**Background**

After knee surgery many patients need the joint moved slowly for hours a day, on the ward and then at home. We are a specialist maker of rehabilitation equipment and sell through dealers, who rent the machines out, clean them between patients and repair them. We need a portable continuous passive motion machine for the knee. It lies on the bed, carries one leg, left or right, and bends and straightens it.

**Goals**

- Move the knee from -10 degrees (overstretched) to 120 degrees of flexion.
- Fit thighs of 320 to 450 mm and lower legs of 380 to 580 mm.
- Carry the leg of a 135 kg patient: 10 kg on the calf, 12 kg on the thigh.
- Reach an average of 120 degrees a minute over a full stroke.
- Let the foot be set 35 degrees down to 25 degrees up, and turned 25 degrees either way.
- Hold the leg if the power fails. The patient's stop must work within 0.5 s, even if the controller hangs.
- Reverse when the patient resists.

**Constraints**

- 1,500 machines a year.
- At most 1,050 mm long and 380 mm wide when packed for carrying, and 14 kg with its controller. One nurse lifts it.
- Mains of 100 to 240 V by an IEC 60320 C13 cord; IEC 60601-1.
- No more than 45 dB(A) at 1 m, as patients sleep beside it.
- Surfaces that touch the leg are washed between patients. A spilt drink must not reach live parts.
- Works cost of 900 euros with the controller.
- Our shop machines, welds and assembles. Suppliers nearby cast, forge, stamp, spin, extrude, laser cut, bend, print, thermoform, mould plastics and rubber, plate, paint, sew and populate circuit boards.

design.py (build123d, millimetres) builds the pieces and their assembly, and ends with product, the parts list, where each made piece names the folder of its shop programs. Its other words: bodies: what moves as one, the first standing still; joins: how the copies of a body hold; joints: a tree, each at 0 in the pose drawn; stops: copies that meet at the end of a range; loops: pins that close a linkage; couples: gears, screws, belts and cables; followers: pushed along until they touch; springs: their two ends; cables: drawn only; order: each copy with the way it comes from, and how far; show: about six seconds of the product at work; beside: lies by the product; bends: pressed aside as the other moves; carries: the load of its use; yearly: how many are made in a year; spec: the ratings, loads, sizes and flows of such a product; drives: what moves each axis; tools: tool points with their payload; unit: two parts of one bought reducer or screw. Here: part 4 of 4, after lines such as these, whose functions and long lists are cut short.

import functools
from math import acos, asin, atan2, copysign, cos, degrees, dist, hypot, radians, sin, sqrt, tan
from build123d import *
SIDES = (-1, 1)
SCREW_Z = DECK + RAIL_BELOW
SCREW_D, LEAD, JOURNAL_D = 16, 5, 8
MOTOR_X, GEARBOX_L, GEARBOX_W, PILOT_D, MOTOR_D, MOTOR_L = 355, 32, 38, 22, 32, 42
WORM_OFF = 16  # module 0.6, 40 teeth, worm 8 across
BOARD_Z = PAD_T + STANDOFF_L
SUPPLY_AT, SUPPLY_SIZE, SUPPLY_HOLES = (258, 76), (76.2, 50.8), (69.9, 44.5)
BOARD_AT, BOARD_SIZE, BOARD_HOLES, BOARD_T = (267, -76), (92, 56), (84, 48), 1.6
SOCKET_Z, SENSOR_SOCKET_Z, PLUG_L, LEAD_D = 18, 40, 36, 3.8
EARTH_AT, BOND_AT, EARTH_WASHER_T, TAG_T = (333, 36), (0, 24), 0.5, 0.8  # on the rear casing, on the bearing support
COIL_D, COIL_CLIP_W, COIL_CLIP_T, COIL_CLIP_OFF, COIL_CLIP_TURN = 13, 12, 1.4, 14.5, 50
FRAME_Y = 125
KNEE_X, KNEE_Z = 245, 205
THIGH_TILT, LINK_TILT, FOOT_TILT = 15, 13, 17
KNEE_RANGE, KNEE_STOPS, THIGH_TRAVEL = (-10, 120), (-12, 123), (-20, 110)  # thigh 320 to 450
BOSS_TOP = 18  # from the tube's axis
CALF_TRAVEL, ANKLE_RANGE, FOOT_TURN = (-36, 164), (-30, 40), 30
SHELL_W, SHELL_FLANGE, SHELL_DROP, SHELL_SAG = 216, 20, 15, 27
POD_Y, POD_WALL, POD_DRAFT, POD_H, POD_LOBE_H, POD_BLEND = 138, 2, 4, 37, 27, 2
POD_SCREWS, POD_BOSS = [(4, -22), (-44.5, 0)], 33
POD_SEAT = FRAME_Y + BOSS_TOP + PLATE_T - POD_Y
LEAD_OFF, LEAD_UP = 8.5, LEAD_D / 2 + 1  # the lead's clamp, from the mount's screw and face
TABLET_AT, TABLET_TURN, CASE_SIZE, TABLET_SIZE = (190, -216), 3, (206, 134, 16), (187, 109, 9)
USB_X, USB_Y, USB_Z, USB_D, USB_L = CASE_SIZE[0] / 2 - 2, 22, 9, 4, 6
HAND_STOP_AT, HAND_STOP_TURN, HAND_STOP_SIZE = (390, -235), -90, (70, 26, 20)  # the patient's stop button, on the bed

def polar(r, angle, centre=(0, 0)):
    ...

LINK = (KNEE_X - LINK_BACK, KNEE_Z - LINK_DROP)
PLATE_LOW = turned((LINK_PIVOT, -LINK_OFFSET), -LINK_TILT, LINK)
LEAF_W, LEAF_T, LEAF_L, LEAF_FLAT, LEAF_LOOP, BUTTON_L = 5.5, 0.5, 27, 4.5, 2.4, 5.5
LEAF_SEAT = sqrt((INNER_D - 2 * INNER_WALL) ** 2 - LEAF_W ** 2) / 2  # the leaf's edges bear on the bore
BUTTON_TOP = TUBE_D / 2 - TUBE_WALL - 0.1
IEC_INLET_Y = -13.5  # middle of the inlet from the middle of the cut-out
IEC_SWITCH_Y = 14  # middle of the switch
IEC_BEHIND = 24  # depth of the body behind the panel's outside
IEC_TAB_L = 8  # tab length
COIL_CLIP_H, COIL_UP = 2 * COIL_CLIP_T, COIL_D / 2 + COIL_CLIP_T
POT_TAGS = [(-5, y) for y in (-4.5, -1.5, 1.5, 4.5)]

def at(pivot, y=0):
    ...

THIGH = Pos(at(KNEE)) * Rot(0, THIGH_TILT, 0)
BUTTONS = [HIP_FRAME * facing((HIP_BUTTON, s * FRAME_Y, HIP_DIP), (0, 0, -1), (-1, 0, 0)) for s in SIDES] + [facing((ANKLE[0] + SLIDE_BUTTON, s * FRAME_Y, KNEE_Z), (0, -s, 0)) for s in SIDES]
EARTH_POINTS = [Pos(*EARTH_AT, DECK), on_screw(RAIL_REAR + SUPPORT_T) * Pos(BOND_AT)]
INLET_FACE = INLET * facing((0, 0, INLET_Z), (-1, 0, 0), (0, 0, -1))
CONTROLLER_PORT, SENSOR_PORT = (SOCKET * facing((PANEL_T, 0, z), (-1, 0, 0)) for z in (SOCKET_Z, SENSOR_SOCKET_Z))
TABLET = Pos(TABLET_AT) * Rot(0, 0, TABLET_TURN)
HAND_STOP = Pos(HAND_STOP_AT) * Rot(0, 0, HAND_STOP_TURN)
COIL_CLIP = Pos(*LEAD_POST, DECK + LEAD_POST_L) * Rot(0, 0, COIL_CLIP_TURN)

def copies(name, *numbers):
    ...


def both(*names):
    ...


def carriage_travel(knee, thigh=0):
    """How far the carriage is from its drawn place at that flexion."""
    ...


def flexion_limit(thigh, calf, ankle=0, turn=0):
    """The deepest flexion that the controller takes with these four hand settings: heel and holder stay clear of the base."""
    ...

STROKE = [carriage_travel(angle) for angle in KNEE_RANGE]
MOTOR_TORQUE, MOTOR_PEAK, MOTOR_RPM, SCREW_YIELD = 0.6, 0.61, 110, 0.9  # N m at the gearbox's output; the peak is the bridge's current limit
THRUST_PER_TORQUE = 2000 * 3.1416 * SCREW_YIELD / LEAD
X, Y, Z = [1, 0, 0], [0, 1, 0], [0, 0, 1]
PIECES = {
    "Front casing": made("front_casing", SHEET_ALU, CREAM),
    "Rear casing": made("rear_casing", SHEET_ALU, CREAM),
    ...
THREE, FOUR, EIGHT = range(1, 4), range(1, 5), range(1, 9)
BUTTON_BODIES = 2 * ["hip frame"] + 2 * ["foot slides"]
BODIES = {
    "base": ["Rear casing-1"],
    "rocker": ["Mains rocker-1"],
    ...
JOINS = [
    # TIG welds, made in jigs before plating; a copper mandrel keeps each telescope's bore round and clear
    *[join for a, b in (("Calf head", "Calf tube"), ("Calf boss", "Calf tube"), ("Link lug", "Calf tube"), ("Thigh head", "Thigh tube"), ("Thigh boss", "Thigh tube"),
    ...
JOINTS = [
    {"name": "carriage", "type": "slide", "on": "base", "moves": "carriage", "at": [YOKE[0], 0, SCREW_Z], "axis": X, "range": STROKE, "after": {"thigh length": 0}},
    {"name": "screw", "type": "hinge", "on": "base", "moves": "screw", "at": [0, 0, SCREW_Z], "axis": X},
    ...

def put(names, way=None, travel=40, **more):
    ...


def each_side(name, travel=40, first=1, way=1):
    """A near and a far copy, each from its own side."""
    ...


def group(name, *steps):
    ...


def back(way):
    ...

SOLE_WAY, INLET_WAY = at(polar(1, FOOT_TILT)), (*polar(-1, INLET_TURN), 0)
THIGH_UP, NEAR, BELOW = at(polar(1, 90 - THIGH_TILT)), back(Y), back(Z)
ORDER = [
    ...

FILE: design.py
    group("foot", put("Foot bracket-1"), *each_side("Friction disc", 10), *each_side("Ankle bush", 10, way=-1),
          put("@slide 1", NEAR, 20), put("@slide 2", Y, 20), *each_side("Ankle screw", 25, way=-1), *each_side("Clamp screw", 40, way=-1), *each_side("Clamp spacer", 30), *each_side("Ankle knob", 15),
          put("@foot plate", SOLE_WAY, 20), put(copies("Foot washer", 3, 4), back(SOLE_WAY), 15), put(["Foot nut-1", "Foot knob-1"], back(SOLE_WAY), 15),
          put("Holder-1", back(SOLE_WAY), 20), put(copies("Holder screw", *THREE), back(SOLE_WAY), 40)),
    group("tablet", put("Bumper case-1"), put("Tablet-1", Z, 20), put("Tablet plug-1", (*polar(1, TABLET_TURN), 0), 20)),

    put("Rear casing-1"), put(copies("Standoff", *EIGHT), BELOW, 15), put("@rail", Z, 60), put("Front casing-1", BELOW, 20), put(copies("Casing screw", *range(1, 7)), BELOW, 15),
    put("Earth washer-2", X, 10), put("Earth tag-2", X, 10), put("Earth screw-2", X, 10), put("@motor bracket", X, 30), put(copies("Tab screw", *FOUR), X, 15),
    put("Inlet bracket-1", Z, 50), put("Socket bracket-1", Z, 50), put(copies("Bracket screw", *EIGHT), Z, 10), put("@motor", X, 80), put(copies("Motor screw", *FOUR), X, 45),
    put(["Controller socket-1", "Sensor socket-1"], X, 20), put(both("Socket nut"), back(X), 12), put(["Mains inlet-1", "Mains rocker-1"], INLET_WAY, 40),
    put("Earth washer-1", Z, 10), put("Earth tag-1", Z, 10), put("Earth screw-1", Z, 10),
    put(["Power supply-1", "Motor board-1"], Z, 50), put(copies("Board screw", *EIGHT), Z, 10),
    put([*copies("Post", *FOUR), "Lead post-1"], Z, 20), put(copies("Casing screw", *range(7, 12)), BELOW, 15), put("@handle 1", Z, 40), put("@handle 2", Z, 40), put(copies("Handle screw", *FOUR), Z, 30),
    put("@front cover", Z, 90), put("@rear cover", Z, 90), put(copies("Cover screw", *EIGHT), BELOW, 15), put(both("Hip saddle"), Z, 30), put(copies("Saddle screw", *FOUR), BELOW, 20),
    put(["Front pad-1", "Rear pad-1"], BELOW, 10),
    put("@leg frame", Z, 80), put(both("Hip cap"), Z, 15), put(copies("Cap screw", *FOUR), Z, 30), *each_side("Pivot bush", 10), *each_side("Pivot screw", 15),
    put("@foot", back(X), 220), put(both("Calf knob"), Z, 15), put("Thigh shell-1", THIGH_UP, 80), put("Calf shell-1", Z, 80),
    *[put(f"@clip {k}", Z if k in FOUR else THIGH_UP, 25) for k in EIGHT], put(copies("Thigh strap", *FOUR) + copies("Calf strap", *FOUR), in_place="threaded"),
    put(["Toe strap-1", "Heel strap-1"], in_place="threaded"), put("Foot shell-1", SOLE_WAY, 30), put("@tablet", NEAR, 100), put("Stop button-1", NEAR, 100), put(["Controller plug-1", "Sensor plug-1"], back(X), 15),
    put("Coil clip-1", NEAR, 30), put("Clip screw-1", Z, 15),
]


def cable(d, finish, *stops):
    """Through points, on the base unless a body is named."""
    stops = [stop if isinstance(stop[0], str) else ("base", stop) for stop in stops]
    points = [Vector(p) for _, p in stops]
    ways = [((points[min(k + 1, len(points) - 1)] - p).normalized() if k < len(points) - 1 else Vector()) + ((p - points[k - 1]).normalized() if k else Vector()) for k, p in enumerate(points)]
    return {"d": d, "finish": finish, "through": [[body, [round(v, 1) for v in p], [round(v, 3) for v in way.normalized()]] for (body, _), p, way in zip(stops, points, ways)]}


def inlet_tab(along, up, beyond=0):
    return tuple((INLET_FACE * Pos(-up, along, -IEC_BEHIND - IEC_TAB_L - beyond)).position)


def on_board(x, y, up=9):
    return (BOARD_AT[0] + x, BOARD_AT[1] + y, BOARD_Z + BOARD_T + up)


def in_pod(up):
    return ("calf", (KNEE_X - POD_BOSS + LEAD_OFF, -POD_Y - POD_SEAT - LEAD_UP, KNEE_Z + up))


def at_port(port, out):
    return tuple((port * Pos(0, 0, out)).position)


BOARD_PLUGS = {"supply": (36, 9), "motor": (36, -9), "sensor": (-38, -11), "link": (-26, 20)}
EARTH_ENDS = [tuple((point * Pos(17, 0, EARTH_WASHER_T + 2)).position) for point in EARTH_POINTS]
SUPPLY_IN, SUPPLY_OUT = ((SUPPLY_AT[0] + e * 34, SUPPLY_AT[1], BOARD_Z + BOARD_T + 9) for e in (1, -1))
COIL_GRIP = [tuple((COIL_CLIP * Pos(-COIL_CLIP_OFF, -e * COIL_CLIP_W / 2, COIL_UP)).position) for e in SIDES]
COIL = [(136, -80, 55), (139, -104, 64), (160, -126, 52), *COIL_GRIP, (198, -156, 62), ("calf", (200, -157, 105)), ("calf", (202, -154, 148))]

# Mains, 100 to 240 V, 0.5 A: inlet, a fuse in each pole and two-pole switch -> double-insulated live and neutral on locking receptacles -> supply, which has its own fuse.
# Earth: inlet -> a tag on a bare spot of the rear casing, and one on the rear bearing support. The rail's threads and the seats of the handles' posts are left bare too.
# 12 V, 2.5 A from the supply -> two-core lead -> motor board J1 (JST VH) -> a 2 A fuse for the motor and one for each regulator; 2.4 A in all at most.
# Gear motor, 1.6 A at its rated torque: H-bridge U3 -> cut-off relay K1 -> J2 (Micro-Fit 3.0, which no other lead fits) -> two-core lead. The worm holds the leg at rest and without power.
# 5 V, 1 A from regulator U1: 0.1 A for the logic and, by J3, the four-pin socket and the coiled lead, the knee potentiometer.
# One of its tracks goes to the microcontroller, the other to comparators U10. These block extension at -11 degrees and flexion at 121.5, and step the bridge's limit down
# as the leverage grows: 1.63 A and 690 N up to 30 degrees, 440 N up to 60, 200 N beyond. The rated leg needs 430, 220 and 130 N.
# 5 V, 2 A from short-proof regulator U11 -> resettable fuse F4 -> VBUS: the 1.5 A that the tablet may draw under USB Battery Charging 1.2.
# Tablet: USB bridge U4 -> J4 -> inner lead -> seven-pin socket -> its own lead, with VBUS, D-, D+, ID, ground, screen and the stop loop. It is the host, and is charged.
# Stop: the drive has power only while the tablet's program pulses RTS and so keeps monostable U8 set. Its stop key, a locked screen or a hung program drops K1 and gates the bridge
# within 0.2 s. K1's coil returns by the stop loop, through the opening contact of the hand-held stop button and the USB plug's shell, so the button or a pulled plug breaks it.
# K1 holds itself by its second contact and picks up only on an edge of DTR, which the start key gives, so it stays off when the button is let go.
# The microcontroller only reads U8, through 100 k, and cannot hold it set;
# it reverses the drive on overload, and stops it if the knee's angle fails to follow or the two tracks differ.
CABLES = [
    *[cable(2.8, colour, inlet_tab(IEC_INLET_Y - 2, 7 * s), inlet_tab(-10, 7 * s, 7), inlet_tab(5, 5 * s, 7), inlet_tab(IEC_SWITCH_Y - 3.5, 4 * s)) for colour, s in (("brown plastic", 1), ("blue plastic", -1))],
    cable(2.8, "brown plastic", inlet_tab(IEC_SWITCH_Y + 3.5, 4), (310, 61, 38), (307, 73, 46), (295, 78, 41), (SUPPLY_IN[0], SUPPLY_IN[1] + 3, SUPPLY_IN[2])),
    cable(2.8, "blue plastic", inlet_tab(IEC_SWITCH_Y + 3.5, -4), (310, 61, 27), (306, 69, 34), (296, 73, 37), (SUPPLY_IN[0], SUPPLY_IN[1] - 3, SUPPLY_IN[2])),
    cable(2, "green plastic", inlet_tab(IEC_INLET_Y + 2, 0), inlet_tab(IEC_INLET_Y, 0, 12), (349, 41, 23), (358, 39, 13), EARTH_ENDS[0]),
    cable(2, "green plastic", inlet_tab(IEC_INLET_Y + 2, 0), inlet_tab(IEC_INLET_Y + 2, 2, 11), (335, 37, 48), (326, 29, 59), EARTH_ENDS[1]),
    cable(3, "red plastic", SUPPLY_OUT, (226, 73, 41), (246, 55, 51), (285, 51, 52), (302, 50.5, 53), (324, 50, 58), (339, 20, 62), (339, -28, 62), (324, -58, 54), on_board(BOARD_PLUGS["supply"][0] + 3, BOARD_PLUGS["supply"][1], 24), on_board(*BOARD_PLUGS["supply"])),
    cable(3, "black plastic", on_board(*BOARD_PLUGS["motor"]), on_board(BOARD_PLUGS["motor"][0] + 3, BOARD_PLUGS["motor"][1] + 3, 22), (324, -74, 45), (348, -72, 46), (362, -68, 48), (MOTOR_X + GEARBOX_L / 2 - 5, -GEARBOX_W / 2 - MOTOR_L, SCREW_Z + WORM_OFF - 5)),
    cable(3, "grey plastic", on_board(*BOARD_PLUGS["link"]), (237, -57, 37), (226, -61, 36), (218, -65, 27), at_port(CONTROLLER_PORT, -10)),
    cable(3, "grey plastic", on_board(*BOARD_PLUGS["sensor"]), (229, -82, 39), (220, -67, 47), at_port(SENSOR_PORT, -10)),
    cable(LEAD_D, "black rubber", at_port(SENSOR_PORT, PLUG_L), (148, -67, 49), *COIL, in_pod(-26), in_pod(-12), in_pod(5)),
    *[cable(1, colour + " plastic", in_pod(5), ("calf", (KNEE_X - 22, -154, KNEE_Z + 8 + up / 3)), ("calf", (KNEE_X - 14, -165, KNEE_Z + 3 + up)), ("calf", (KNEE_X + x, -168, KNEE_Z + up)))
      for (x, up), colour in zip(POT_TAGS, ("black", "white", "yellow", "red"))],  # its four cores
    cable(COIL_D, "black rubber", *COIL),  # the coiled length of the sensor's lead
    cable(2.6, "black rubber", tuple((TABLET * Pos(USB_X + 6, USB_Y - 24, USB_Z)).position), (299, -232, 5), (306, -238, 2), (309, -226, 2), (303, -165, 2), (280, -138, 2), (236, -135, 2), (192, -146, 2), (152, -137, 2), (109, -147, 2), (64, -138, 2), (26, -158, 2), (-22, -161, 2),
          (-85, -144, 2), (-140, -134, 8), (-178, -130, 56), (-217, -120, 67), (-298, -130, 67), (-349, -93, 73), (-393, -78, 75), (-430, -94, 73), (-441, -136, 64), (-452, -160, 25), (-452, -180, 2), (-429, -208, 2),
          (-400, -230, 2), (-338, -217, 2), (-232, -196, 2), (-196, -148, 2), (-172, -112, 2), (-160, -72, 2), (-100, -56, 2), (60, -56, 2), (125, -63, 16), at_port(CONTROLLER_PORT, PLUG_L)),
    cable(2.6, "black rubber", (303, -165, 2), (322, -205, 2), (326, -250, 2), (341, -272, 2), (356, -250, 2), (358, -185, 2), (374, -163, 2), (389, -180, 5),
          tuple((HAND_STOP * Pos(-HAND_STOP_SIZE[0] / 2, 0, HAND_STOP_SIZE[2] / 2)).position)),  # the stop button's cord branches from the tablet's lead
]

MIDDLE_LEG = {"thigh length": sum(THIGH_TRAVEL) / 2, "calf length": 49}  # thigh 385, tibia 465
FULL_FLEXION = carriage_travel(flexion_limit(*MIDDLE_LEG.values()), MIDDLE_LEG["thigh length"])

product = {
    "name": "Knee continuous passive motion machine",
    "yearly": 1500,
    "pieces": PIECES,
    "bodies": BODIES,
    "joins": JOINS,
    "joints": JOINTS,
    "stops": [{"joint": "calf length", "at": CALF_TRAVEL[0], "between": ["Slide tube-1", "Calf head-1"]}, {"joint": "calf length", "at": CALF_TRAVEL[1], "between": ["Snap button-3", "Calf tube-1"]},
              {"joint": "thigh length", "at": THIGH_TRAVEL[1], "between": ["Snap button-1", "Lower link-1"]}],
    "springs": [{"copy": f"Button spring-{k}", "from": [body, list((place * Pos(0, 0, -LEAF_SEAT)).position)], "to": [f"button {k}", list((place * Pos(0, 0, BUTTON_TOP - BUTTON_L)).position)]}
                for k, body, place in zip(FOUR, BUTTON_BODIES, BUTTONS)],
    "followers": [{"joint": f"button {k}", "between": [f"Snap button-{k}", tube], "toward": 1} for k, tube in zip(FOUR, both("Lower link", "Calf tube"))],
    "loops": [{"between": ["lower links", "calf"], "at": at(LINK, -FRAME_Y), "axis": Y}, {"between": ["curved plates", "lower links"], "at": at(PLATE_LOW, -FRAME_Y - BOSS_TOP), "axis": Y}],
    "couples": [{"follows": "screw", "drive": "carriage", "ratio": -360 / LEAD, "between": ["Ball screw-1", "Ball nut-1"], "unit": True}],
    "drives": [{"joint": "carriage", "by": ["Gear motor-1", "Motor shaft-1"], "rated": round(MOTOR_TORQUE * THRUST_PER_TORQUE), "peak": round(MOTOR_PEAK * THRUST_PER_TORQUE), "speed": round(MOTOR_RPM * LEAD / 60, 1)}],
    "tools": [{"on": "Calf shell-1", "at": [KNEE_X - 150, 0, KNEE_Z - SHELL_DROP - SHELL_SAG], "payload_kg": 10},
              {"on": "Thigh shell-1", "at": list((THIGH * Pos(111, 0, -SHELL_DROP - SHELL_SAG)).position), "payload_kg": 12}],
    "carries": [{"on": ["Calf shell-1"], "newtons": 100}, {"on": ["Thigh shell-1"], "newtons": 120}],  # the leg of a 135 kg patient
    "bends": [[strip, "Nut carrier-1"] for strip in both("Slot strip")] + [["Heel strap-1", copy] for copy in ("Ankle disc-1", "Slide tube-1", "Slide end-1", "Friction disc-1", "Ankle screw-1", "Ankle knob-1", "Foot bracket-1", "Calf knob-2")],
    "cables": CABLES,
    "order": ORDER,
    "beside": ["Bumper case-1", "Tablet-1", "Tablet plug-1", "Stop button-1"],
    "show": [{"move": {"carriage": 0, **MIDDLE_LEG, "ankle": -FOOT_TILT, "foot rotation": 10}, "seconds": 0.8},
             {"move": {"carriage": 0, **MIDDLE_LEG, "ankle": 0, "foot rotation": 0}, "seconds": 0.5},
             {"move": {"carriage": FULL_FLEXION, **MIDDLE_LEG}, "seconds": 2.3},
             {"move": {"carriage": 0, **MIDDLE_LEG}, "seconds": 1.8},
             {"move": {"carriage": STROKE[0], "thigh length": 0, "calf length": 0}, "seconds": 0.9},
             {"move": {"carriage": 0, "thigh length": 0}, "seconds": 0.5}],
    "spec": {"grams": 12400,  # 12 kg and the tablet
             "size": [940, None, None], "volts": 230, "watts": 30},
}
